Hi, I'd like us to do a hand rivet gun next, for people who fit gutters, ducting and trailer panels, plus the home user who buys one for a single job. It sets blind rivets to ISO 15977 in 2.4, 3.2, 4.0 and 4.8 mm, whose mandrels are 1.45, 1.9, 2.3 and 2.8 mm thick. The hardest normal job is a 4.8 mm aluminium rivet, which takes a 3.5 kN pull. That must need no more than 350 N on the handles, and each squeeze should draw the mandrel at least 7 mm. People will also lean on it, so 500 N on the handles mustn't leave anything bent. A tradesman should get 20,000 of those big rivets out of it.

It lives in vans and toolboxes, with dust, swarf and greasy hands. Shut, it should stay shut and go in a slot 280 mm long, 110 mm high and 35 mm wide. Keep it under 650 g. It has to reach a rivet at the bottom of a channel 25 mm wide and 35 mm deep. Whatever you swap between rivet sizes must travel on the tool, along with anything needed to swap it. Spent mandrels should come out when the handles open, and the user must be able to get at the gripping parts to clean them with what's in an ordinary toolbox.

We're planning 100,000 a year. We're a hand-tool maker working mostly in metal, so dedicated tooling is fine at that number. Final assembly is by hand at a bench, though, with simple aids only, and I don't want anyone adjusting or matching parts to make a gun work.

## Design

**Force against travel**

The brief sets two load cases: 3.5 kN of pull with at most 350 N on the handles, and 500 N on the handles with nothing left bent. It also wants 7 mm of mandrel travel per squeeze. Force and travel pull against each other, so I settle the lever first.

With 280 mm of length, the middle of the hand can sit 175 mm behind a pivot near the nose. The lever's short arm lifts a sleeve, the jaw case, that pulls the mandrel. A 16 mm arm needs 3500 × 16 / 175 = 320 N, and pin friction and the return spring add about 30 N, which uses up the whole allowance. A 10 mm arm is easy on the hand, but over a 46° swing it lifts only 10 × (sin 28° + sin 18°) = 7.8 mm, and about 1.6 mm of that goes in closing the jaws and biting. I take 12.5 mm. The ratio is 14:1, the hand force 250 N plus about 30 N, and the lift 9.7 mm.

The price is hand travel. The grip moves 2 × 175 × sin 23° = 137 mm, so even a large hand can't span the open grips, and the other hand has to start the squeeze.

At 14:1, 500 N on the handles becomes 7 kN in the mandrel. Everything between handles and rivet is sized for that.

**Four mandrels, one pair of jaws**

One nose hole for all sizes would have to pass the 2.8 mm mandrel. A 2.4 mm rivet would then rest on the thin rim of its flange, with its body over the hole. So there are four screw-in nosepieces, with bores of 1.8, 2.2, 2.7 and 3.2 mm.

The jaws are two half cones in the jaw case, pressed down by a spring. When the case rises, its cone closes them on the mandrel. The cone's half angle is a compromise. With friction of 0.15 on the jaws' backs, the teeth must hold as if friction on the mandrel were tan(12° + 8.5°) = 0.37. At 20° that becomes 0.54. At 8° the teeth have it easier, but each jaw then thrusts outward with 3500 / tan 16.5° = 11.8 kN at full load, against 9.4 kN at 12°. I choose 12°, with twelve sharp teeth in each jaw.

Nobody may adjust anything, so the nosepieces set the jaws. Each has a pointed inner end, and its shank is just long enough (8.4 to 11.7 mm) to part the jaws 0.1 mm wider than its own bore when the case reaches its lower stop. Shut, their teeth stand 1.0 mm apart, under the thinnest mandrel.

Spent mandrels drop out of the nose or leave at the top, through a 3.4 mm passage in the jaw pusher and in the draw pin that joins case to lever.

**Keeping the pull inside steel**

The nose is a tube 18 mm across, standing 41.5 mm below the frame, so it goes down the 25 mm channel. The rivet pushes it up against the frame's floor, so its weld only keeps it in place. Its 2 mm wall carries 7000 / 100 = 70 MPa.

For the frame I compare an aluminium die casting with folded steel. Each cheek takes half of the pivot's 7.5 kN. In a casting that yields near 140 MPa, a 7.35 mm pin needs cheeks 3.6 mm thick. That would fit, but fine threads used at every change of size would wear in the soft metal. I fold the body from 2.28 mm S500MC as a channel 24.5 mm wide, open upward. Its handle sees about 200 MPa at 500 N, but one edge of the window through which the draw pin goes in comes out near 440 MPa in compression. S355 would probably take a minute local set there; S500MC yields at 500 MPa.

The lever is a second channel of the same thickness, in heat-treated C45, open downward and nested between the cheeks with 0.37 mm each side. It sees about 220 MPa. Both are blanked, formed, then trimmed and pierced, so that forming can't pull the holes out of place. The pivot holes are reamed.

The draw pin moves on an arc, so the case can't run dead straight. I place the pivot 11.7 mm behind the nose's axis, which keeps the pin within 0.8 mm of that axis all the way. The case leans by up to 0.9°, which is about 0.5 mm at the tube's mouth, where it has 0.65 mm each side.

The hard-worked small parts suit cold heading and extrusion: case and draw pin in hardened 42CrMo4, nosepieces and pivot pin in 23MnB4. The jaws are metal injection moulded in 16MnCr5 with their teeth, then case hardened. They aren't tumbled, which would blunt the teeth.

**What travels with the tool**

Three spare nosepieces screw into the body's floor at a 26 mm pitch. Sheet alone is thin for a thread, so collars drawn up round the holes bring it to 4.3 mm. A stamped wrench for their 9 mm hexagons slides into the lower grip. A wire loop on that grip swings over the upper grip's tail and holds the handles shut.

Both grips are moulded TPE, stretched 0.3 mm per wall over handles with barbed edges. The opening spring, 2 mm wire on a pin inside the lever, throws the handles apart. Only the pivot's clip is bought, a DIN 6799 size 6.

**Putting it together**

The nose tube is welded to the body and the two are coated together. The lower grip goes on warm. Jaws, pusher and jaw spring drop into the case, and the case into the tube. The lever, with its grip, opening spring and spring pin, nests over it; the body's cheeks then shut the spring pin in. The pivot pin and clip follow.

A blade holds the jaw spring down while the draw pin slides in through a window in the cheek. The pin's end slot straddles the blade, which sets its angle. The spring then rises into the pin's countersink and keeps it there. Nosepieces, wrench and latch finish the job.

**Against the brief**

- Four rivet sizes: met. The jaws span 1.0 to 3.3 mm, the mandrels 1.45 to 2.8 mm.
- 350 N for 3.5 kN: met, about 280 N with the arm at its longest.
- 7 mm of draw: met, about 8 mm after closing and bite.
- 500 N without set: to be tested, and the margin is thin. I estimate 1,360 MPa at the case's cross hole and 1,230 MPa in the draw pin, against a yield of 1,420 MPa. The edge of the body's window has 440 MPa against a yield of 500 MPa. S500MC forms less readily than S355, so the bends and thread collars have to be tried in it.
- 20,000 rivets: to be tested. At 3.5 kN I estimate 680 MPa at the case's cross hole, against a fatigue limit near 790. Steel 4.8 mm rivets pull harder and will shorten its life. Wear of the jaws' teeth isn't worked out, so one pair has to last the whole test.
- Slot: length met (252 mm) and width met (29 mm). Height is met only with the handles tipped down: latched and level, the tool is 114 mm from nosepiece to thumb stop. Without the thumb stop it would be about 109 mm, up to the latch's wire, but I keep the stop because it holds a greasy hand back. It stands 147 mm behind the nosepiece, so a tilt of 5° brings the height to 114 × cos 5° − 147 × sin 5° = 101 mm and hardly changes the length.
- 650 g: met, about 580 g.
- Channel 25 × 35 mm: met. There are 41.5 mm from the rivet to the heads of the stored nosepieces and 37 mm to the lower grip's guard. In a long channel the handles must point across it, to leave room for the fingers.
- Parts carried on the tool: met, with one catch. The opening spring's coil comes down to 11.1 mm above the floor's underside over the front hole, and up to 0.95 mm lower where it hangs on its pin. The 4.0 and 4.8 mm nosepieces stand 10.6 and 11.7 mm high there, so those two belong in the rear holes. Nothing on the body says so yet; the front hole needs a mark.
- Mandrels released on opening: to be tested. I estimate that the opening spring gives 485 N·mm where jaws and lever may need 440. Dust and swarf come on top, so the test must include them; if the jaws stick, the spring needs more preload.
- Stays shut: met by the loop, which the opening spring keeps taut.
- Cleaning: met. A rod pushes the draw pin out and, with the handles shut, the case lifts out at the top. The same ease means that only the jaw spring, at 13 to 22 N, holds that pin. If a hard pull turns it, a screwdriver in its slot turns it back. That isn't good enough, since a turned pin blocks the spent mandrels' way out at the top: it must get a key or flat that stops it turning, which the model still lacks.
- Bench assembly without adjusting: met. The jaws open at least 0.4 mm wider than the mandrel, so the lengths that set them may be out by 0.2 × (1 / tan 12° + tan 30°) = 1.1 mm in all. A blade is the only aid for the draw pin, and the grips need warming.

design.py (build123d, millimetres) builds the pieces and their assembly, and ends with product, the parts list, where each made piece names the folder of its shop programs. Its other words: bodies: what moves as one, the first standing still; joins: how the copies of a body hold; joints: a tree, each at 0 in the pose drawn; holds_by: the pair that keeps a setting, or hand, or load; stops: copies that meet at the end of a range; loops: pins that close a linkage; followers: pushed along until they touch; springs: their two ends; order: each copy with the way it comes from, and how far; show: about six seconds of the product at work; stands: false if it is held, hung or bolted down; comes_out: pulls right out; yearly: how many are made in a year; spec: the ratings, loads, sizes and flows of such a product.

FILE: design.py
"""Hand blind-rivet gun, lying open on its side. x runs back from the nose's axis, y up from the body's floor, z across."""
from functools import cache
from math import asin, atan2, degrees, hypot, radians, sin, sqrt, tan

from build123d import *


SHEET = 2.28  # 13 gauge
LIFT = 15  # the middle plane above the floor

# Body: the corners of a plan are (x, half width, radius), those of a side (x, y, radius)
BODY_HALF = 12.25
BODY_BEND = 4.1  # outside radius, 0.8 thicknesses inside
BODY_END, TANG_H = 229, 10.6  # inside the grip
BODY_PLAN = [(-25, BODY_HALF, 0), (62, BODY_HALF, 200), (122, 9.1, 200), (BODY_END + 6, 8.1, 0)]
BODY_SIDE = [(-18.5, -1, 0), (-13.5, 38.5, 9.5), (48, 38.5, 3), (66.5, 18.7, 50), (130, 12, 0), (180, TANG_H, 0), (BODY_END, TANG_H, 3), (BODY_END, -1, 0)]
PIVOT = Vector(11.7, 24)
PIVOT_D = 7.5
WINDOW_W, WINDOW_ARC = 10, 63
SPARE_X, SPARE_PITCH = 30, 26
COLLAR_H = 2  # drawn up round the three tapped holes

# Lever: about the pivot, x along its back
OPEN, SWING = 49, 46  # its angle to the floor when open, and how far it closes
LEVER_HALF, LEVER_BEND, LEVER_BACK = 9.6, 5.7, 15
LEVER_END = 205  # inside the grip
LEVER_PLAN = [(-26, LEVER_HALF, 0), (40, LEVER_HALF, 200), (104, 8.5, 200), (LEVER_END + 4, 8.5, 0)]
LEVER_RIDGE = [(-26, LEVER_BACK, 0), (113, LEVER_BACK, 60), (158, 21.3, 200), (LEVER_END + 4, 10.9, 0)]
HEEL_Y = SHEET + 0.1  # the closed stop: the lever's heel lands flat on the floor's coat
HEEL = [(Vector(x, HEEL_Y) - PIVOT).rotate(Axis.Z, SWING - OPEN) for x in (45, 34)]
HEEL_BEVEL = 1.3  # clears the body's inside radius
LEVER_SIDE = [(-21, 12, 4), (-1, 12, 2), (7, 26, 0), (LEVER_END, 26, 0), (LEVER_END, 0.5, 3), (152, 7.4, 200), (117, 2.3, 100),
              (57, -1.8, 20), (33, -18, 3), *[(p.X, p.Y, 2) for p in HEEL], (-21, -3, 8)]
FORK_W, FORK_END = 14, 8.5  # the notch that clears the jaw case and the mandrel
ARM, ARM_DIP, DRAW_D = 12.5, 28, 8  # pivot to draw pin, and how far that arm dips when open
PIN_PLAY = 0.15  # off the pins

# Nose tube
TUBE_D, TUBE_L, TUBE_TIP_D, TUBE_TIP_L = 18, 41.5, 12, 4
TUBE_BORE, SPIGOT_D, SPIGOT_HOLE, TUBE_LEDGE, WELL_D, TUBE_WALL = 14, 15.5, 15.8, 34.1, 9, 6.5

# Nosepieces: the bore for the mandrel of each size of ISO 15977 blind rivet
BORES = {"2.4": 1.8, "3.2": 2.2, "4.0": 2.7, "4.8": 3.2}
HEX_AF, HEX_H = 9, 5.5
THREAD_D, THREAD_PITCH, THREAD_L = 6, 0.75, 6.5  # M6 x 0.75
NECK_D, NECK_L = 5, 1.2  # an undercut below the thread's root lets the head seat; the stub beyond the thread is as thick
POINT_LAND = 0.1  # the flat rim between the point's cone and the bore
JAW_CLEAR = 0.1  # each is just so long that it opens the jaws this much wider than its bore

# Jaw case, jaws and pusher
CASE_D, CASE_BORE, CASE_MOUTH, MOUTH_L, CASE_L, CASE_FOOT = 12.7, 10.2, 6.4, 1, 63, 34
HOOP_D, HOOP_L = 13.6, 14  # the thicker wall round the cone
CONE, BEVEL = 12, 30  # half angle of the cone, slope of the faces that part the jaws
JAW_L, JAW_TIP_R, JAW_R = 12, 2.5, 3.9
GROOVE_R, GROOVE_DEEP = 1.6, 0.5  # to the teeth's crests
TEETH, FIRST_TOOTH, TOOTH_PITCH, TOOTH_H, TOOTH_FACE = 12, 1.8, 0.7, 0.35, 0.1
PUSHER_D, PUSHER_L, PASSAGE = 9.9, 8, 3.4
STEM_D, STEM_L = 5.2, 22  # guides the spring, and leads the spent mandrel through it
JAW_WIRE, JAW_SPRING_D, JAW_COILS, JAW_SPRING_FREE = 0.9, 7.5, 12, 39

# Pins
DRAW_L, DRAW_CHAMFER = 23.5, 0.8
SEAT_D, SEAT_ANGLE = 10.4, 120  # a countersink: the jaw spring's seat and the mandrel's funnel
SLOT_W, SLOT_DEEP = 1.2, 2  # in the far end, in line with the passage: it shows the pin's angle, and takes a screwdriver
HEAD_D, HEAD_H, HEAD_RIM = 12.5, 2.1, 0.9
CLIP_D, CLIP_GROOVE, CLIP_T, CLIP_GAP, PIN_TAIL = 12, 6, 0.7, 5.2, 1.2  # DIN 6799 size 6
SPRING_PIN_D, SPRING_PIN_L = 10, 19.2  # guides the coil, and is shut in by the body's cheeks

# Opening spring
WIRE, COIL_R, COIL_PITCH, COIL_TURNS, COIL, PRELOAD = 2, 6.8, 2.1, 5, Vector(17, -6), 40  # the coil nearly fills the lever's width
LOW_FOOT, HIGH_FOOT = Vector(104, 3.1), Vector(60, 10.6)  # where the legs bear, in the body and in the lever
TOE_L, TOE_ANGLE, TOE_R = 6, 35, 5  # the lower leg's end is turned up, and slides on its bend

DRAFT = 1.5
SQUEEZE = 0.3  # how far each wall is stretched over its handle
BARB_H, BARB_L, BARBS = 0.8, 5, (0.3, 0.5, 0.7)  # teeth on the handles' edges, and where along them
LOWER_HALF, LOWER_TOP, LOWER_REAR = 10.9, 14.3, 19.5
LOWER_SIDE = [(120, LOWER_TOP, 0), (184, LOWER_TOP, 1), (188, LOWER_REAR, 3), (240, LOWER_REAR, 0), (240, -9, 0), (223, -1.3, 10), (213, -3.8, 20),
              (203.5, -1.7, 14), (193.5, -4.4, 16), (183.5, -1.3, 12), (174, -3.8, 16), (165, -1.8, 12), (120, -1.8, 0)]
LOWER_ENDS = [(123.5, -12), (233.5, -12), (231.7, 24), (136.5, 24)]
GUARD = [(0, 141, 170, 9.6, 3), (-2, 146, 165.5, 9, 3), (-4, 149.5, 162, 8.1, 3), (-6, 151.3, 160.3, 7, 2.8),
         (-8, 152.8, 159, 5.8, 2.4), (-10, 154, 157.8, 4.4, 1.6)]  # y, from x, to x, half width, radius
LUG, LUG_R, LUG_HALF = Vector(227.3, 24), 4.3, 2.5
LUG_HOLE = 1.6  # grips the latch's wire, so that it stays where it is put
UPPER_HALF = 10.2
UPPER_ROWS = [(110, -0.2, 16.6), (120, 1, 18), (130, 2.4, 19.2), (140, 3.6, 19.9), (150, 4.2, 20.1), (160, 3.9, 19.8), (170, 2.9, 19), (180, 1.6, 17.8),
              (190, 0.3, 16.4), (200, -1.1, 14.9)]  # x, underside, back
TAIL_ROWS = [(204, -1.6, 14.3, 10.2), (208, -1.9, 13.8, 9.8), (212, -1.3, 13.9, 7.6), (216, 1.5, 15.4, 5.2), (220, 6, 17, 3.5)]  # and half width, which narrows to take the latch
TAIL_CORE = [(LEVER_END - 1, 1, 11, 7.8), (215, 4, 11, 3)]
UPPER_MOUTH = [(121.5, -5), (112, 24)]
THUMB = [(17, 132, 165, 7, 6.4), (19.5, 136, 156, 6.4, 5.7), (22, 137.6, 151.5, 5.7, 5), (24.5, 138.8, 149.3, 5, 4.3), (27, 140, 147.7, 4, 3.4), (29.5, 141.6, 146, 2.5, 1.9)]

# Latch: from its hinge, x along the loop
LATCH_WIRE, LATCH_L, LATCH_FOLD = 1.8, 37, 171
LATCH_RANGE = (-15, 212)  # from the grip's top round to its end
LATCHED = (75, 43.4)  # how far it and the lever have turned when it holds the handles shut
LATCH_NECK, LATCH_HALF, LATCH_CRANK, LATCH_GAP = 4.3, 7.5, (10, 14.5), 0.4
LATCH_RADII = [2, 3, 3, 6, 6, 3, 3, 2]

# Wrench for the nosepieces' 9 mm hexagon: its ring lies open on the lower grip, its shank in the raised rear
WRENCH_T, WRENCH_L, WRENCH_W, RING_AF, RING = 1.52, 60, 15.5, 9.2, Vector(176, 13.7)
POCKET_PLAY, POCKET_TOP = 0.25, 17.5
RIB_W, RIB_RAMP, RIB_PRESS = 2, (215, 220), 0.3  # under the pocket's thin roof, which springs it onto the shank's end

# Worked out
SPARES = [SPARE_X + k * SPARE_PITCH for k in range(3)]
DRAW = PIVOT + Vector(-ARM, 0).rotate(Axis.Z, ARM_DIP)
FORK_EYE = Vector(-ARM, 0).rotate(Axis.Z, ARM_DIP - OPEN)
CASE_EYE, LEAN = hypot(DRAW.X, DRAW.Y + CASE_FOOT), degrees(atan2(DRAW.X, DRAW.Y + CASE_FOOT))
TAPER, SLOPE, SEAT_SLOPE = (tan(radians(angle)) for angle in (CONE, BEVEL, 90 - SEAT_ANGLE / 2))
SPREADS = {size: (bore + JAW_CLEAR) / 2 - GROOVE_DEEP for size, bore in BORES.items()}  # how far each nosepiece moves a jaw off the axis
TIPS = {size: MOUTH_L + (JAW_TIP_R + spread - CASE_MOUTH / 2) / TAPER for size, spread in SPREADS.items()}  # and where its tip then is, from the case's foot
SHANKS = {size: TUBE_L - CASE_FOOT + TIPS[size] + (JAW_TIP_R + SPREADS[size] - bore / 2 - POINT_LAND) * SLOPE for size, bore in BORES.items()}
JAW_SPREAD, JAW_Z = SPREADS["2.4"], TIPS["2.4"]
JAW_MOVES = (-JAW_SPREAD, SPREADS["4.8"] - JAW_SPREAD)  # sideways, to shut and to the widest opening
PUSHER_TIP_D = PASSAGE + 0.6
PUSHER_Z = JAW_Z + JAW_L - (JAW_R + JAW_SPREAD - PUSHER_TIP_D / 2) * SLOPE
DRAW_R = (DRAW_D - PIN_PLAY) / 2
SEAT = DRAW_R - (SEAT_D - JAW_SPRING_D) / 2 * SEAT_SLOPE
JAW_SPRING_L = CASE_EYE - SEAT - PUSHER_Z - PUSHER_L
GROOVE_Z, GROOVE_W = 2 * BODY_HALF + 0.6, CLIP_T + 0.05  # from under the pivot pin's head


def outline(corners, plane=Plane.XY):
    """A polygon of (u, v) or (u, v, radius) corners."""
    with BuildSketch(plane) as sketch:
        with BuildLine():
            FilletPolyline(*[c[:2] for c in corners], radius=[c[2] if len(c) > 2 else 0 for c in corners], close=True)
        make_face()
    return sketch.sketch


def plan(rows, inset=0):
    """A channel seen along y, from its half widths."""
    near = [(x, half - inset, r) for x, half, r in rows]
    return outline(near + [(x, -half, r) for x, half, r in near[::-1]], Plane.XZ)


def section(plane, u0, u1, half, r0, r1):
    """A rounded section of a grip, with draft to both sides of the parting."""
    lean = half * tan(radians(DRAFT))
    return outline([(u0, 0, 8), (u0 + lean, -half, r0), (u1 - lean, -half, r1), (u1, 0, 8), (u1 - lean, half, r1), (u0 + lean, half, r0)], plane)


def sleeve(rows):
    with BuildPart() as part:
        loft([section(Plane.YZ.offset(x), y0, y1, half, min(2, 0.4 * half), 0.7 * half).face() for x, y0, y1, half in rows])
    return part.part


def bump(rows):
    with BuildPart() as part:
        loft([section(Plane.XZ.offset(-y), x0, x1, half, r, r).face() for y, x0, x1, half, r in rows])
        fillet(part.faces().filter_by(Plane.XZ).sort_by(SortBy.AREA)[0].edges(), 1.4)
    return part.part


@cache
def body_form(inset=0):
    """The solid that the body's sheet wraps (inset = SHEET), or that its outside fills."""
    with BuildPart() as form:
        extrude(plan(BODY_PLAN, inset).moved(Pos(0, inset)), 50, dir=(0, 1, 0))
        fillet([e for e in form.edges().group_by(Axis.Y)[0] if abs(e.center().Z) > 1], BODY_BEND - inset)
    return form.part


@cache
def lever_form(inset=0):
    """The same for the lever."""
    ridge = [(x, y - inset, r) for x, y, r in LEVER_RIDGE]
    with BuildPart() as form:
        extrude(plan(LEVER_PLAN, inset), 35, both=True)
        extrude(outline(ridge + [(ridge[-1][0], -35), (ridge[0][0], -35)]), 20, both=True, mode=Mode.INTERSECT)
        fillet([e for e in form.edges() if e.center().Y > 0 and abs(e.center().Z) > 1 and abs((e % 0.5).X) > 0.9], LEVER_BEND - inset)
    return form.part


def window():
    with BuildSketch() as sketch:
        SlotArc(Edge.make_circle(ARM, Plane(PIVOT), 180 - WINDOW_ARC / 2, 180 + WINDOW_ARC / 2), WINDOW_W)
    return sketch.sketch


def collars():
    with BuildPart() as part:
        with BuildSketch(Plane.XZ), Locations([(x, 0) for x in SPARES]):
            Circle((THREAD_D + SHEET) / 2)
        extrude(amount=-SHEET - COLLAR_H)
    return part.part


def barbs(front, rear, side):
    """Saw teeth on the edge between two corners: the grip slides on over their backs and catches on their fronts."""
    front, rear, out = Vector(front[:2]), Vector(rear[:2]), Vector(0, side * BARB_H)
    run = (rear - front).normalized() * 2 * BARB_L
    return [outline([(p.X, p.Y) for p in (root + out, root - out, root - out + run)]) for root in (front + (rear - front) * k for k in BARBS)]


def make_body():
    with BuildPart() as body:
        add(body_form())
        add(body_form(SHEET), mode=Mode.SUBTRACT)
        with BuildSketch():
            add([outline(BODY_SIDE), *barbs(BODY_SIDE[4], BODY_SIDE[5], 1)])
            add(window(), mode=Mode.SUBTRACT)
            with Locations(PIVOT):
                Circle(PIVOT_D / 2, mode=Mode.SUBTRACT)
        extrude(amount=20, both=True, mode=Mode.INTERSECT)
        add(collars())
        with BuildSketch(Plane.XZ):
            Circle(SPIGOT_HOLE / 2)
            with Locations([(x, 0) for x in SPARES]):
                Circle(THREAD_D / 2)
        extrude(amount=-SHEET - COLLAR_H, mode=Mode.SUBTRACT)
    return body.part


def make_lever():
    with BuildPart() as lever:
        add(lever_form())
        add(lever_form(SHEET), mode=Mode.SUBTRACT)
        with BuildSketch():
            add([outline(LEVER_SIDE), *barbs(LEVER_SIDE[5], LEVER_SIDE[4], -1)])
            for eye, d in (((0, 0), PIVOT_D), (FORK_EYE, DRAW_D), (COIL, SPRING_PIN_D)):
                with Locations(eye):
                    Circle(d / 2, mode=Mode.SUBTRACT)
        extrude(amount=20, both=True, mode=Mode.INTERSECT)
        with BuildSketch(Plane.XZ), Locations((FORK_END - 25, 0)):
            SlotOverall(50, FORK_W)
        extrude(amount=-20, mode=Mode.SUBTRACT)
        with BuildSketch(Plane(HEEL[0], (0, 0, 1), HEEL[0] - HEEL[1])), Locations((LEVER_HALF, 0), (-LEVER_HALF, 0)):
            RegularPolygon(HEEL_BEVEL, 4)
        extrude(amount=20, both=True, mode=Mode.SUBTRACT)
    return lever.part


def turned(corners):
    """A round piece from the (r, z) or (r, z, radius) corners of its profile."""
    with BuildPart() as part:
        revolve(outline(corners, Plane.XZ), Axis.Z)
    return part.part


def tube_profile(bore):
    return [(bore, -TUBE_L), (TUBE_TIP_D / 2, -TUBE_L, 1), (TUBE_D / 2, TUBE_TIP_L - TUBE_L, 7), (TUBE_D / 2, 0), (SPIGOT_D / 2, 0), (SPIGOT_D / 2, SHEET), (TUBE_BORE / 2, SHEET),
            (TUBE_BORE / 2, -TUBE_LEDGE, 0.3), (WELL_D / 2, -TUBE_LEDGE, 0.3), (WELL_D / 2 - 1, TUBE_WALL - TUBE_L, 0.3), (bore, TUBE_WALL - TUBE_L)]


def make_nose_tube():
    """z = 0 is the shoulder under the body's floor."""
    return turned(tube_profile(THREAD_D / 2))


def nosepiece_profile(size, bore, neck, shank):
    flat, corner, end, point = HEX_AF / 2, HEX_AF / sqrt(3) + 0.1, SHANKS[size], BORES[size] / 2 + POINT_LAND
    return [(bore, -HEX_H), (flat - 0.3, -HEX_H), (corner, 0.6 - HEX_H), (corner, -0.4), (flat - 0.1, 0), (neck, 0), (neck, NECK_L), (shank, NECK_L + 0.1),
            (shank, THREAD_L - 0.2), (NECK_D / 2, THREAD_L), (NECK_D / 2, end - (NECK_D / 2 - point) * SLOPE), (point, end), (bore, end)]


def make_nosepiece(size):
    """z = 0 is the shoulder; the point on the shank parts the jaws."""
    with BuildPart() as nosepiece:
        add(turned(nosepiece_profile(size, BORES[size] / 2, NECK_D / 2, THREAD_D / 2)))
        with BuildSketch():
            RegularPolygon(HEX_AF / 2, 6, major_radius=False)
        extrude(amount=20, both=True, mode=Mode.INTERSECT)
    return nosepiece.part


CASE_PROFILE = [(CASE_MOUTH / 2, 0), (HOOP_D / 2, 0, 0.6), (HOOP_D / 2, HOOP_L), (CASE_D / 2, HOOP_L + 1), (CASE_D / 2, CASE_L, 0.4), (CASE_BORE / 2, CASE_L),
                (CASE_BORE / 2, MOUTH_L + (CASE_BORE - CASE_MOUTH) / 2 / TAPER), (CASE_MOUTH / 2, MOUTH_L)]


def make_jaw_case():
    with BuildPart() as case:
        add(turned(CASE_PROFILE))
        with BuildSketch(Plane.XZ), Locations((0, CASE_EYE)):
            Circle(DRAW_D / 2)
        extrude(amount=CASE_D, both=True, mode=Mode.SUBTRACT)
    return case.part


def jaw_side(reach):
    """The jaw's flat face and its two bevels, seen along y, out to x = reach."""
    return [(0, JAW_TIP_R * SLOPE), (reach, (JAW_TIP_R - reach) * SLOPE), (reach, JAW_L + (reach - JAW_R) * SLOPE), (0, JAW_L - JAW_R * SLOPE)]


def jaw_blank():
    """Half of the case's cone, flat at x = 0. At every opening the middle of its back lies on that cone."""
    with BuildPart() as blank:
        add(turned([(0, 0), (JAW_TIP_R, 0), (JAW_R, (JAW_R - JAW_TIP_R) / TAPER), (JAW_R, JAW_L + 1), (0, JAW_L + 1)]))
        extrude(outline(jaw_side(JAW_R + 1), Plane.XZ), 10, both=True, mode=Mode.INTERSECT)
    return blank.part


def make_jaw():
    """Sharp teeth stand proud of the groove from end to end; their steep flanks face the way of the pull."""
    root = GROOVE_R + TOOTH_H
    teeth = [(r, FIRST_TOOTH + k * TOOTH_PITCH + z) for k in range(TEETH) for r, z in ((GROOVE_R, 0), (root, TOOTH_FACE))]
    with BuildPart() as jaw:
        add(jaw_blank())
        with Locations((GROOVE_DEEP - GROOVE_R, 0)):
            add(turned([(0, 0), (root, 0), (root, FIRST_TOOTH - TOOTH_PITCH), *teeth, (root, JAW_L), (0, JAW_L)]), mode=Mode.SUBTRACT)
    return jaw.part


def pusher_profile(bore):
    return [(bore, 0), (PUSHER_TIP_D / 2, 0), (PUSHER_D / 2, (PUSHER_D - PUSHER_TIP_D) / 2 * SLOPE, 0.3), (PUSHER_D / 2, PUSHER_L, 0.3),
            (STEM_D / 2, PUSHER_L, 0.1), (STEM_D / 2, PUSHER_L + STEM_L, 0.3), (bore, PUSHER_L + STEM_L)]


def make_jaw_pusher():
    return turned(pusher_profile(PASSAGE / 2))


def make_jaw_spring():
    with BuildPart() as spring:
        with BuildSketch():
            Circle(JAW_SPRING_D / 2)
            Circle(JAW_SPRING_D / 2 - JAW_WIRE, mode=Mode.SUBTRACT)
        extrude(amount=JAW_SPRING_L)
    return spring.part


def pin_profile(r, length, chamfer):
    end = length / 2
    return [(0, -end), (r - chamfer, -end), (r, chamfer - end, 0.5), (r, end - chamfer, 0.5), (r - chamfer, end), (0, end)]


DRAW_PROFILE = pin_profile(DRAW_R, DRAW_L, DRAW_CHAMFER)


def make_draw_pin():
    """The jaw spring sits in the countersink and keeps the pin in; pushed with a rod, the pin ramps the spring down and comes out."""
    with BuildPart() as pin:
        add(turned(DRAW_PROFILE))
        with Locations(Plane.YZ.offset(DRAW_R)):
            CounterSinkHole(PASSAGE / 2, SEAT_D / 2, counter_sink_angle=SEAT_ANGLE)
        with Locations((0, 0, -DRAW_L / 2)):
            Box(DRAW_D, SLOT_W, 2 * SLOT_DEEP, mode=Mode.SUBTRACT)
    return pin.part


def pivot_profile():
    r, end = (PIVOT_D - PIN_PLAY) / 2, -GROOVE_Z - GROOVE_W - PIN_TAIL
    with BuildSketch(Plane.XZ) as sketch:
        with BuildLine():
            Polyline((0, HEAD_H), (0, end), (r - 0.4, end), (r, end + 0.4), (r, 0), (HEAD_D / 2, 0), (HEAD_D / 2, HEAD_RIM))
            TangentArc((0, HEAD_H), (HEAD_D / 2, HEAD_RIM), tangent=(1, 0))
        make_face()
    return sketch.sketch


def make_pivot_pin():
    with BuildPart() as pin:
        revolve(pivot_profile(), Axis.Z)
        with BuildSketch(Plane.XY.offset(-GROOVE_Z)):
            Circle(PIVOT_D)
            Circle(CLIP_GROOVE / 2, mode=Mode.SUBTRACT)
        extrude(amount=-GROOVE_W, mode=Mode.SUBTRACT)
    return pin.part


def make_pivot_clip():
    with BuildPart() as clip:
        with BuildSketch():
            Circle(CLIP_D / 2)
            Circle(CLIP_GROOVE / 2, mode=Mode.SUBTRACT)
            Rectangle(CLIP_D, CLIP_GAP, align=(Align.MIN, Align.CENTER), mode=Mode.SUBTRACT)
        extrude(amount=CLIP_T)
    return clip.part


SPRING_PIN_PROFILE = pin_profile(SPRING_PIN_D / 2 - PIN_PLAY, SPRING_PIN_L, 0.4)


def make_spring_pin():
    return turned(SPRING_PIN_PROFILE)


def on_lever(point):
    return PIVOT + point.rotate(Axis.Z, OPEN)


def leg(foot, side):
    """Angle and length of the opening spring's leg that leaves the coil below (side -1) or above (1)."""
    way = foot - on_lever(COIL)
    return degrees(atan2(way.Y, way.X) - side * asin(COIL_R / way.length)), sqrt(way.length**2 - COIL_R**2)


(LOW_ANGLE, LOW_L), (HIGH_ANGLE, HIGH_L) = leg(LOW_FOOT, -1), leg(on_lever(HIGH_FOOT), 1)
WRAP = 360 * COIL_TURNS + 180 - HIGH_ANGLE + LOW_ANGLE
COIL_HALF = COIL_PITCH * WRAP / 720
KNEE = Vector(COIL_R, LOW_L, -COIL_HALF)
TOE = KNEE + Vector(0, TOE_L).rotate(Axis.Z, TOE_ANGLE)

def make_opening_spring():
    """The lower leg runs along y. Closing the handles winds it tighter."""
    with BuildPart() as spring:
        inner, outer, end = COIL_R - WIRE / 2 - 0.02, COIL_R + WIRE / 2 + 0.02, COIL_HALF + WIRE / 2 + 0.02
        add(turned([(inner, -end, 0.5), (outer, -end, 0.5), (outer, end, 0.5), (inner, end, 0.5)]))  # the turns as one ring, centred on its pin
        with BuildLine():
            FilletPolyline(KNEE - (0, LOW_L), KNEE, TOE, radius=TOE_R)
        with BuildSketch(Plane.ZX), Locations((-COIL_HALF, COIL_R)):
            Circle(WIRE / 2)
        sweep()
        with BuildSketch(Plane.ZX.rotated((0, 0, HIGH_ANGLE - LOW_ANGLE))), Locations((COIL_HALF, -COIL_R)):
            Circle(WIRE / 2)
        extrude(amount=HIGH_L)
    return spring.part


def lower_grip_form():
    with BuildPart() as grip:
        extrude(outline(LOWER_SIDE), LOWER_HALF)
        draft([f for f in grip.faces() if abs(f.normal_at().Z) < 0.1], Plane.XY, DRAFT)
        for side, radius in ((-1, 3.8), (1, 1.8)):
            fillet([e for e in grip.edges().group_by(Axis.Z)[-1] if side * (e.center().Y - 8) > 0 and abs((e % 0.5).X) > 0.3], radius)
        extrude(outline(LOWER_ENDS), 15, taper=DRAFT, mode=Mode.INTERSECT)
        fillet([e for e in grip.faces().sort_by(Axis.X)[-1].edges() if e.center().Z > 0.1], 1.2)
        with BuildSketch(), Locations(LUG - (0, 3)):
            SlotCenterToCenter(6, 2 * LUG_R, rotation=90)
        extrude(amount=LUG_HALF)
        mirror(about=Plane.XY)
        add(bump(GUARD))
        with Locations(LUG):
            Hole(LUG_HOLE / 2)
    return grip.part


def lower_grip_core():
    """The pocket for the body's handle."""
    with BuildPart() as core:
        add(body_form(SQUEEZE))
        extrude(outline([(100, -1), (BODY_END, -1), *[c[:2] for c in BODY_SIDE[-2:-5:-1]], (100, 15)]).moved(Pos(0, -SQUEEZE)), 20, both=True, mode=Mode.INTERSECT)
    return core.part


def wrench_core():
    """A shallow track along the grip's top, which runs on into the raised rear as a blind pocket."""
    end, rib = RING.X - WRENCH_W / 2 + WRENCH_L + POCKET_PLAY, RING.Y + WRENCH_T - RIB_PRESS
    with BuildPart() as core:
        extrude(outline([(100, RING.Y), (end, RING.Y), (end, POCKET_TOP), (100, POCKET_TOP)]), WRENCH_W / 2 + POCKET_PLAY, both=True)
        extrude(outline([(RIB_RAMP[0], POCKET_TOP), (RIB_RAMP[1], rib), (end, rib), (end, POCKET_TOP)]), RIB_W / 2, both=True, mode=Mode.SUBTRACT)
    return core.part


def make_lower_grip():
    with BuildPart() as grip:
        add(lower_grip_form())
        add([lower_grip_core(), wrench_core()], mode=Mode.SUBTRACT)
    return grip.part


def upper_grip_form():
    shaft = [(*row, UPPER_HALF) for row in UPPER_ROWS]
    with BuildPart() as grip:
        for rows in (shaft, [shaft[-1], *TAIL_ROWS]):
            add(sleeve(rows))
        fillet(grip.faces().sort_by(Axis.X)[-1].edges(), 1.2)
        add(bump(THUMB))
        extrude(outline([*UPPER_MOUTH, (100, 24), (100, -5)]), 20, both=True, mode=Mode.SUBTRACT)
    return grip.part


def upper_grip_core():
    with BuildPart() as core:
        add(lever_form(SQUEEZE))
        extrude(outline([(100, 26), LEVER_SIDE[3], LEVER_SIDE[4][:2], *LEVER_SIDE[5:7], (100, 1.1)]).moved(Pos(0, SQUEEZE)), 20, both=True, mode=Mode.INTERSECT)
        add(sleeve(TAIL_CORE))
    return core.part


def make_upper_grip():
    with BuildPart() as grip:
        add(upper_grip_form())
        add(upper_grip_core(), mode=Mode.SUBTRACT)
    return grip.part


def latch_corners():
    near = [(0, 0, LATCH_GAP / 2), (0, 0, LATCH_NECK), (LATCH_CRANK[0], 0, LATCH_NECK), (LATCH_CRANK[1], 0, LATCH_HALF), (LATCH_L, 0, LATCH_HALF)]
    return near + [(x, y, -z) for x, y, z in near[::-1]]


def make_latch():
    with BuildPart() as latch:
        with BuildLine():
            FilletPolyline(*latch_corners(), radius=LATCH_RADII)
        with BuildSketch(Plane.XY.offset(LATCH_GAP / 2)):
            Circle(LATCH_WIRE / 2)
        sweep()
    return latch.part


def wrench_outline():
    front, half = WRENCH_W / 2 - WRENCH_L, WRENCH_W / 2
    return outline([(front, -half, 3), (half, -half, half - 0.5), (half, half, half - 0.5), (front, half, 3)])


def make_wrench():
    with BuildPart() as wrench:
        with BuildSketch():
            add(wrench_outline())
            RegularPolygon(RING_AF / 2, 6, major_radius=False, mode=Mode.SUBTRACT)
        extrude(amount=WRENCH_T)
    return wrench.part


ON_BODY = Pos(0, 0, LIFT)
ON_LEVER = ON_BODY * Pos(PIVOT) * Rot(0, 0, OPEN)
UPRIGHT = Rot(-90, 0, 0)  # a round piece's z along the nose's axis
IN_CASE = ON_BODY * Pos(0, -CASE_FOOT) * Rot(0, 0, -LEAN) * UPRIGHT

if __name__ == "__main__":
    jaw = make_jaw()
    assembly = Compound(children=[
        ON_BODY * make_body(),  # Body-1
        ON_BODY * UPRIGHT * make_nose_tube(),  # Nose tube-1
        ON_BODY * Pos(0, -TUBE_L) * UPRIGHT * Rot(0, 0, 55) * make_nosepiece("2.4"),  # Nosepiece 2.4-1
        ON_BODY * Pos(SPARES[0], 0) * UPRIGHT * Rot(0, 0, 15) * make_nosepiece("3.2"),  # Nosepiece 3.2-1
        ON_BODY * Pos(SPARES[1], 0) * UPRIGHT * Rot(0, 0, 15) * make_nosepiece("4.0"),  # Nosepiece 4.0-1
        ON_BODY * Pos(SPARES[2], 0) * UPRIGHT * Rot(0, 0, 15) * make_nosepiece("4.8"),  # Nosepiece 4.8-1
        ON_BODY * Pos(PIVOT) * Pos(0, 0, BODY_HALF) * make_pivot_pin(),  # Pivot pin-1
        ON_BODY * Pos(PIVOT) * Pos(0, 0, BODY_HALF - GROOVE_Z - CLIP_T) * make_pivot_clip(),  # Pivot clip-1
        ON_BODY * make_lower_grip(),  # Lower grip-1
        ON_BODY * Pos(LUG) * Rot(0, 0, LATCH_FOLD) * make_latch(),  # Latch-1
        ON_BODY * Pos(RING) * UPRIGHT * Rot(0, 0, 180) * make_wrench(),  # Wrench-1
        ON_LEVER * make_lever(),  # Lever-1
        ON_LEVER * make_upper_grip(),  # Upper grip-1
        ON_LEVER * Pos(COIL) * make_spring_pin(),  # Spring pin-1
        ON_BODY * Pos(on_lever(COIL)) * Rot(0, 0, LOW_ANGLE - 90) * make_opening_spring(),  # Opening spring-1
        ON_BODY * Pos(DRAW) * Rot(0, 0, -90 - LEAN) * make_draw_pin(),  # Draw pin-1
        IN_CASE * make_jaw_case(),  # Jaw case-1
        *[IN_CASE * Rot(0, 0, turn) * Pos(JAW_SPREAD, 0, JAW_Z) * jaw for turn in (0, 180)],  # Jaw
        IN_CASE * Pos(0, 0, PUSHER_Z) * make_jaw_pusher(),  # Jaw pusher-1
        IN_CASE * Pos(0, 0, PUSHER_Z + PUSHER_L) * make_jaw_spring(),  # Jaw spring-1
    ])


def spot(place, *point):
    return list((place * Pos(*point)).position)


def way(x, z):
    """A direction in the jaw case."""
    return list(Vector(x, z).normalized().rotate(Axis.Z, -LEAN))


ACROSS = [0, 0, 1]
JAW_RANGE = [move / sin(radians(CONE)) for move in JAW_MOVES]
product = {
    "name": "Hand blind-rivet gun",
    "yearly": 100000,
    "stands": False,
    "pieces": {
        "Body": {"folder": "body", "material": "structural steel S500MC", "finish": "#111315 paint",
                 "threads": [{"male": False, "d": THREAD_D, "pitch": THREAD_PITCH, "from": [x, 0, 0], "to": [x, SHEET + COLLAR_H, 0]} for x in SPARES]},
        "Nose tube": {"folder": "nose_tube", "material": "cold-heading steel C10C", "finish": "#111315 paint",
                      "threads": [{"male": False, "d": THREAD_D, "pitch": THREAD_PITCH, "from": [0, 0, -TUBE_L], "to": [0, 0, TUBE_WALL - TUBE_L]}]},
        **{f"Nosepiece {size}": {"folder": "nosepiece_" + size.replace(".", ""), "material": "bolt steel 23MnB4", "finish": "zinc steel",
                                 "threads": [{"male": True, "d": THREAD_D, "pitch": THREAD_PITCH, "from": [0, 0, NECK_L], "to": [0, 0, THREAD_L]}]} for size in BORES},
        "Pivot pin": {"folder": "pivot_pin", "material": "bolt steel 23MnB4", "finish": "blackened steel"},
        "Pivot clip": {"bought": "DIN6799 6", "finish": "blackened steel"},
        "Lower grip": {"folder": "lower_grip", "material": "TPE", "finish": "#f2bd1d plastic"},
        "Upper grip": {"folder": "upper_grip", "material": "TPE", "finish": "#f2bd1d plastic"},
        "Latch": {"folder": "latch", "material": "spring steel", "finish": "zinc steel"},
        "Wrench": {"folder": "wrench", "material": "steel C45", "finish": "zinc steel"},
        "Lever": {"folder": "lever", "material": "steel C45", "finish": "#111315 paint"},
        "Spring pin": {"folder": "spring_pin", "material": "cold-heading steel C10C", "finish": "blackened steel"},
        "Opening spring": {"folder": "opening_spring", "material": "spring steel", "finish": "blackened steel"},
        "Draw pin": {"folder": "draw_pin", "material": "alloy steel 42CrMo4", "finish": "blackened steel"},
        "Jaw case": {"folder": "jaw_case", "material": "alloy steel 42CrMo4", "finish": "blackened steel"},
        "Jaw": {"folder": "jaw", "material": "case-hardening steel 16MnCr5", "finish": "steel"},
        "Jaw pusher": {"folder": "jaw_pusher", "material": "cold-heading steel C10C", "finish": "blackened steel"},
        "Jaw spring": {"folder": "jaw_spring", "material": "spring steel", "finish": "blackened steel"},
    },
    "bodies": {"frame": ["Body-1"], "lever": ["Lever-1", "Upper grip-1", "Spring pin-1"], "case": ["Jaw case-1", "Draw pin-1", "Jaw spring-1"],
               "rear jaw": ["Jaw-1"], "front jaw": ["Jaw-2"], "pusher": ["Jaw pusher-1"], "latch": ["Latch-1"], "wrench": ["Wrench-1"]},
    "joins": [["Nose tube-1", "Body-1", "weld"],  # a 2 mm fillet round the shoulder; the bead is not drawn
              ["Lower grip-1", "Body-1", "snap"], ["Upper grip-1", "Lever-1", "snap"],  # pushed on warm and stretched; the handles' barbs bite into them
              ["Pivot clip-1", "Pivot pin-1", "snap"],
              ["Draw pin-1", "Jaw spring-1", "snap"]],  # a detent: the spring presses its end into the pin's countersink with 13 to 22 N
    "joints": [
        {"name": "squeeze", "type": "hinge", "on": "frame", "moves": "lever", "at": spot(ON_BODY, PIVOT), "axis": [0, 0, -1], "range": [0, SWING]},
        {"name": "pull", "type": "turn-slide", "on": "frame", "moves": "case", "at": spot(IN_CASE, 0, 0, 0), "axis": [0, 1, 0], "about": ACROSS},
        # With no mandrel between them the jaws shut fully; a mandrel of 1.4 to 3 mm stops them sooner
        {"name": "rear jaw", "type": "slide", "on": "case", "moves": "rear jaw", "at": spot(IN_CASE, JAW_R, 0, 4), "axis": way(TAPER, 1), "range": JAW_RANGE},
        {"name": "front jaw", "type": "slide", "on": "case", "moves": "front jaw", "at": spot(IN_CASE, -JAW_R, 0, 4), "axis": way(-TAPER, 1), "range": JAW_RANGE},
        {"name": "pusher", "type": "slide", "on": "case", "moves": "pusher", "at": spot(IN_CASE, 0, 0, PUSHER_Z), "axis": way(0, 1), "range": [move * (1 / TAPER - SLOPE) for move in JAW_MOVES]},
        {"name": "latch", "type": "hinge", "on": "frame", "moves": "latch", "at": spot(ON_BODY, LUG), "axis": [0, 0, -1], "range": list(LATCH_RANGE), "holds_by": ["Latch-1", "Lower grip-1"]},
        {"name": "wrench", "type": "slide", "on": "frame", "moves": "wrench", "at": spot(ON_BODY, RING), "axis": [-1, 0, 0], "range": [0, WRENCH_L], "comes_out": True, "holds_by": ["Wrench-1", "Lower grip-1"]},
    ],
    "loops": [{"between": ["lever", "case"], "at": spot(ON_BODY, DRAW), "axis": ACROSS}],
    "followers": [{"joint": "rear jaw", "between": ["Jaw-1", "Nosepiece 2.4-1"], "toward": -1}, {"joint": "front jaw", "between": ["Jaw-2", "Nosepiece 2.4-1"], "toward": -1},
                  {"joint": "pusher", "between": ["Jaw pusher-1", "Jaw-1", "Jaw-2"], "toward": -1}],
    "stops": [{"joint": "squeeze", "at": 0, "between": ["Jaw case-1", "Nose tube-1"]}, {"joint": "squeeze", "at": SWING, "between": ["Lever-1", "Body-1"]},
              *[{"joint": "latch", "at": end, "between": ["Latch-1", "Lower grip-1"]} for end in LATCH_RANGE]],
    "springs": [{"copy": "Jaw spring-1", "from": ["pusher", spot(IN_CASE, 0, 0, PUSHER_Z + PUSHER_L)], "to": ["case", spot(IN_CASE, 0, 0, CASE_EYE - SEAT)]},
                {"copy": "Opening spring-1", "from": ["frame", spot(ON_BODY, LOW_FOOT - (0, 0, COIL_HALF))], "to": ["lever", spot(ON_LEVER, HIGH_FOOT + (0, 0, COIL_HALF))]}],
    "order": [
        {"put": ["Body-1"]},
        {"put": ["Nose tube-1"], "from": [0, -1, 0], "travel": 10},
        {"put": ["Lower grip-1"], "from": [1, 0, 0], "travel": 110},
        {"group": "case", "steps": [{"put": ["Jaw case-1"]},
                                    {"put": ["Jaw-1", "Jaw-2"], "from": way(0, 1), "travel": 65},  # their backs oiled
                                    {"put": ["Jaw pusher-1"], "from": way(0, 1), "travel": 55},
                                    {"put": ["Jaw spring-1"], "from": way(0, 1), "travel": 45}]},
        {"put": ["@case"], "from": way(0, 1), "travel": 80},
        {"group": "lever", "steps": [{"put": ["Lever-1"]},
                                     {"put": ["Upper grip-1"], "from": list(Vector(1, 0).rotate(Axis.Z, OPEN)), "travel": 100},  # it bends to follow the lever
                                     {"put": ["Opening spring-1"], "from": list(Vector(0, -1).rotate(Axis.Z, OPEN)), "travel": 50},
                                     {"put": ["Spring pin-1"], "from": ACROSS, "travel": 25}]},
        {"put": ["@lever"], "from": [1, 1, 0], "travel": 70},
        {"put": ["Pivot pin-1"], "from": ACROSS, "travel": 35},
        {"put": ["Pivot clip-1"], "from": [-1, 0, 0], "travel": 15},
        {"put": ["Draw pin-1"], "from": ACROSS, "travel": 30},  # its slot straddles the blade that holds the spring down, then its chamfer rides over the coil
        {"put": [f"Nosepiece {size}-1" for size in BORES], "from": [0, -1, 0], "travel": 15},
        {"put": ["Wrench-1"], "path": [[-50, 0, 0], [0, 10, 0]]},
        {"put": ["Latch-1"], "from": [0, 1, 0], "travel": 15},  # its ends are sprung apart over the lug, and close into the hole
    ],
    "spec": {"size": [252, None, 30], "grams": 580,
             "work": [{"drive": "squeeze", "by": "hand", "out": "pull.slide", "travel": 9, "newtons": 3500}],  # a 4.8 mm aluminium rivet; the case's travel, of which the mandrel gets about 8
             "loads": [{"on": "Upper grip-1", "newtons": 500, "way": list(Vector(0, -1).rotate(Axis.Z, OPEN)), "at": spot(ON_LEVER, 175, 18)},
                       {"on": "Jaw case-1", "newtons": 7000, "way": [0, -1, 0], "at": spot(IN_CASE, 0, 0, 4)}]},  # a hand's full force, and the pull that it gives
    "show": [{"move": {"squeeze": SWING}, "seconds": 1.4}, {"move": {"squeeze": 0}, "seconds": 0.8}, {"move": {"latch": 130}, "seconds": 0.7},
             {"move": {"squeeze": SWING - 1}, "seconds": 1.2}, {"move": {"latch": LATCHED[0]}, "seconds": 0.7}, {"move": {"squeeze": LATCHED[1]}, "seconds": 0.8}],
}
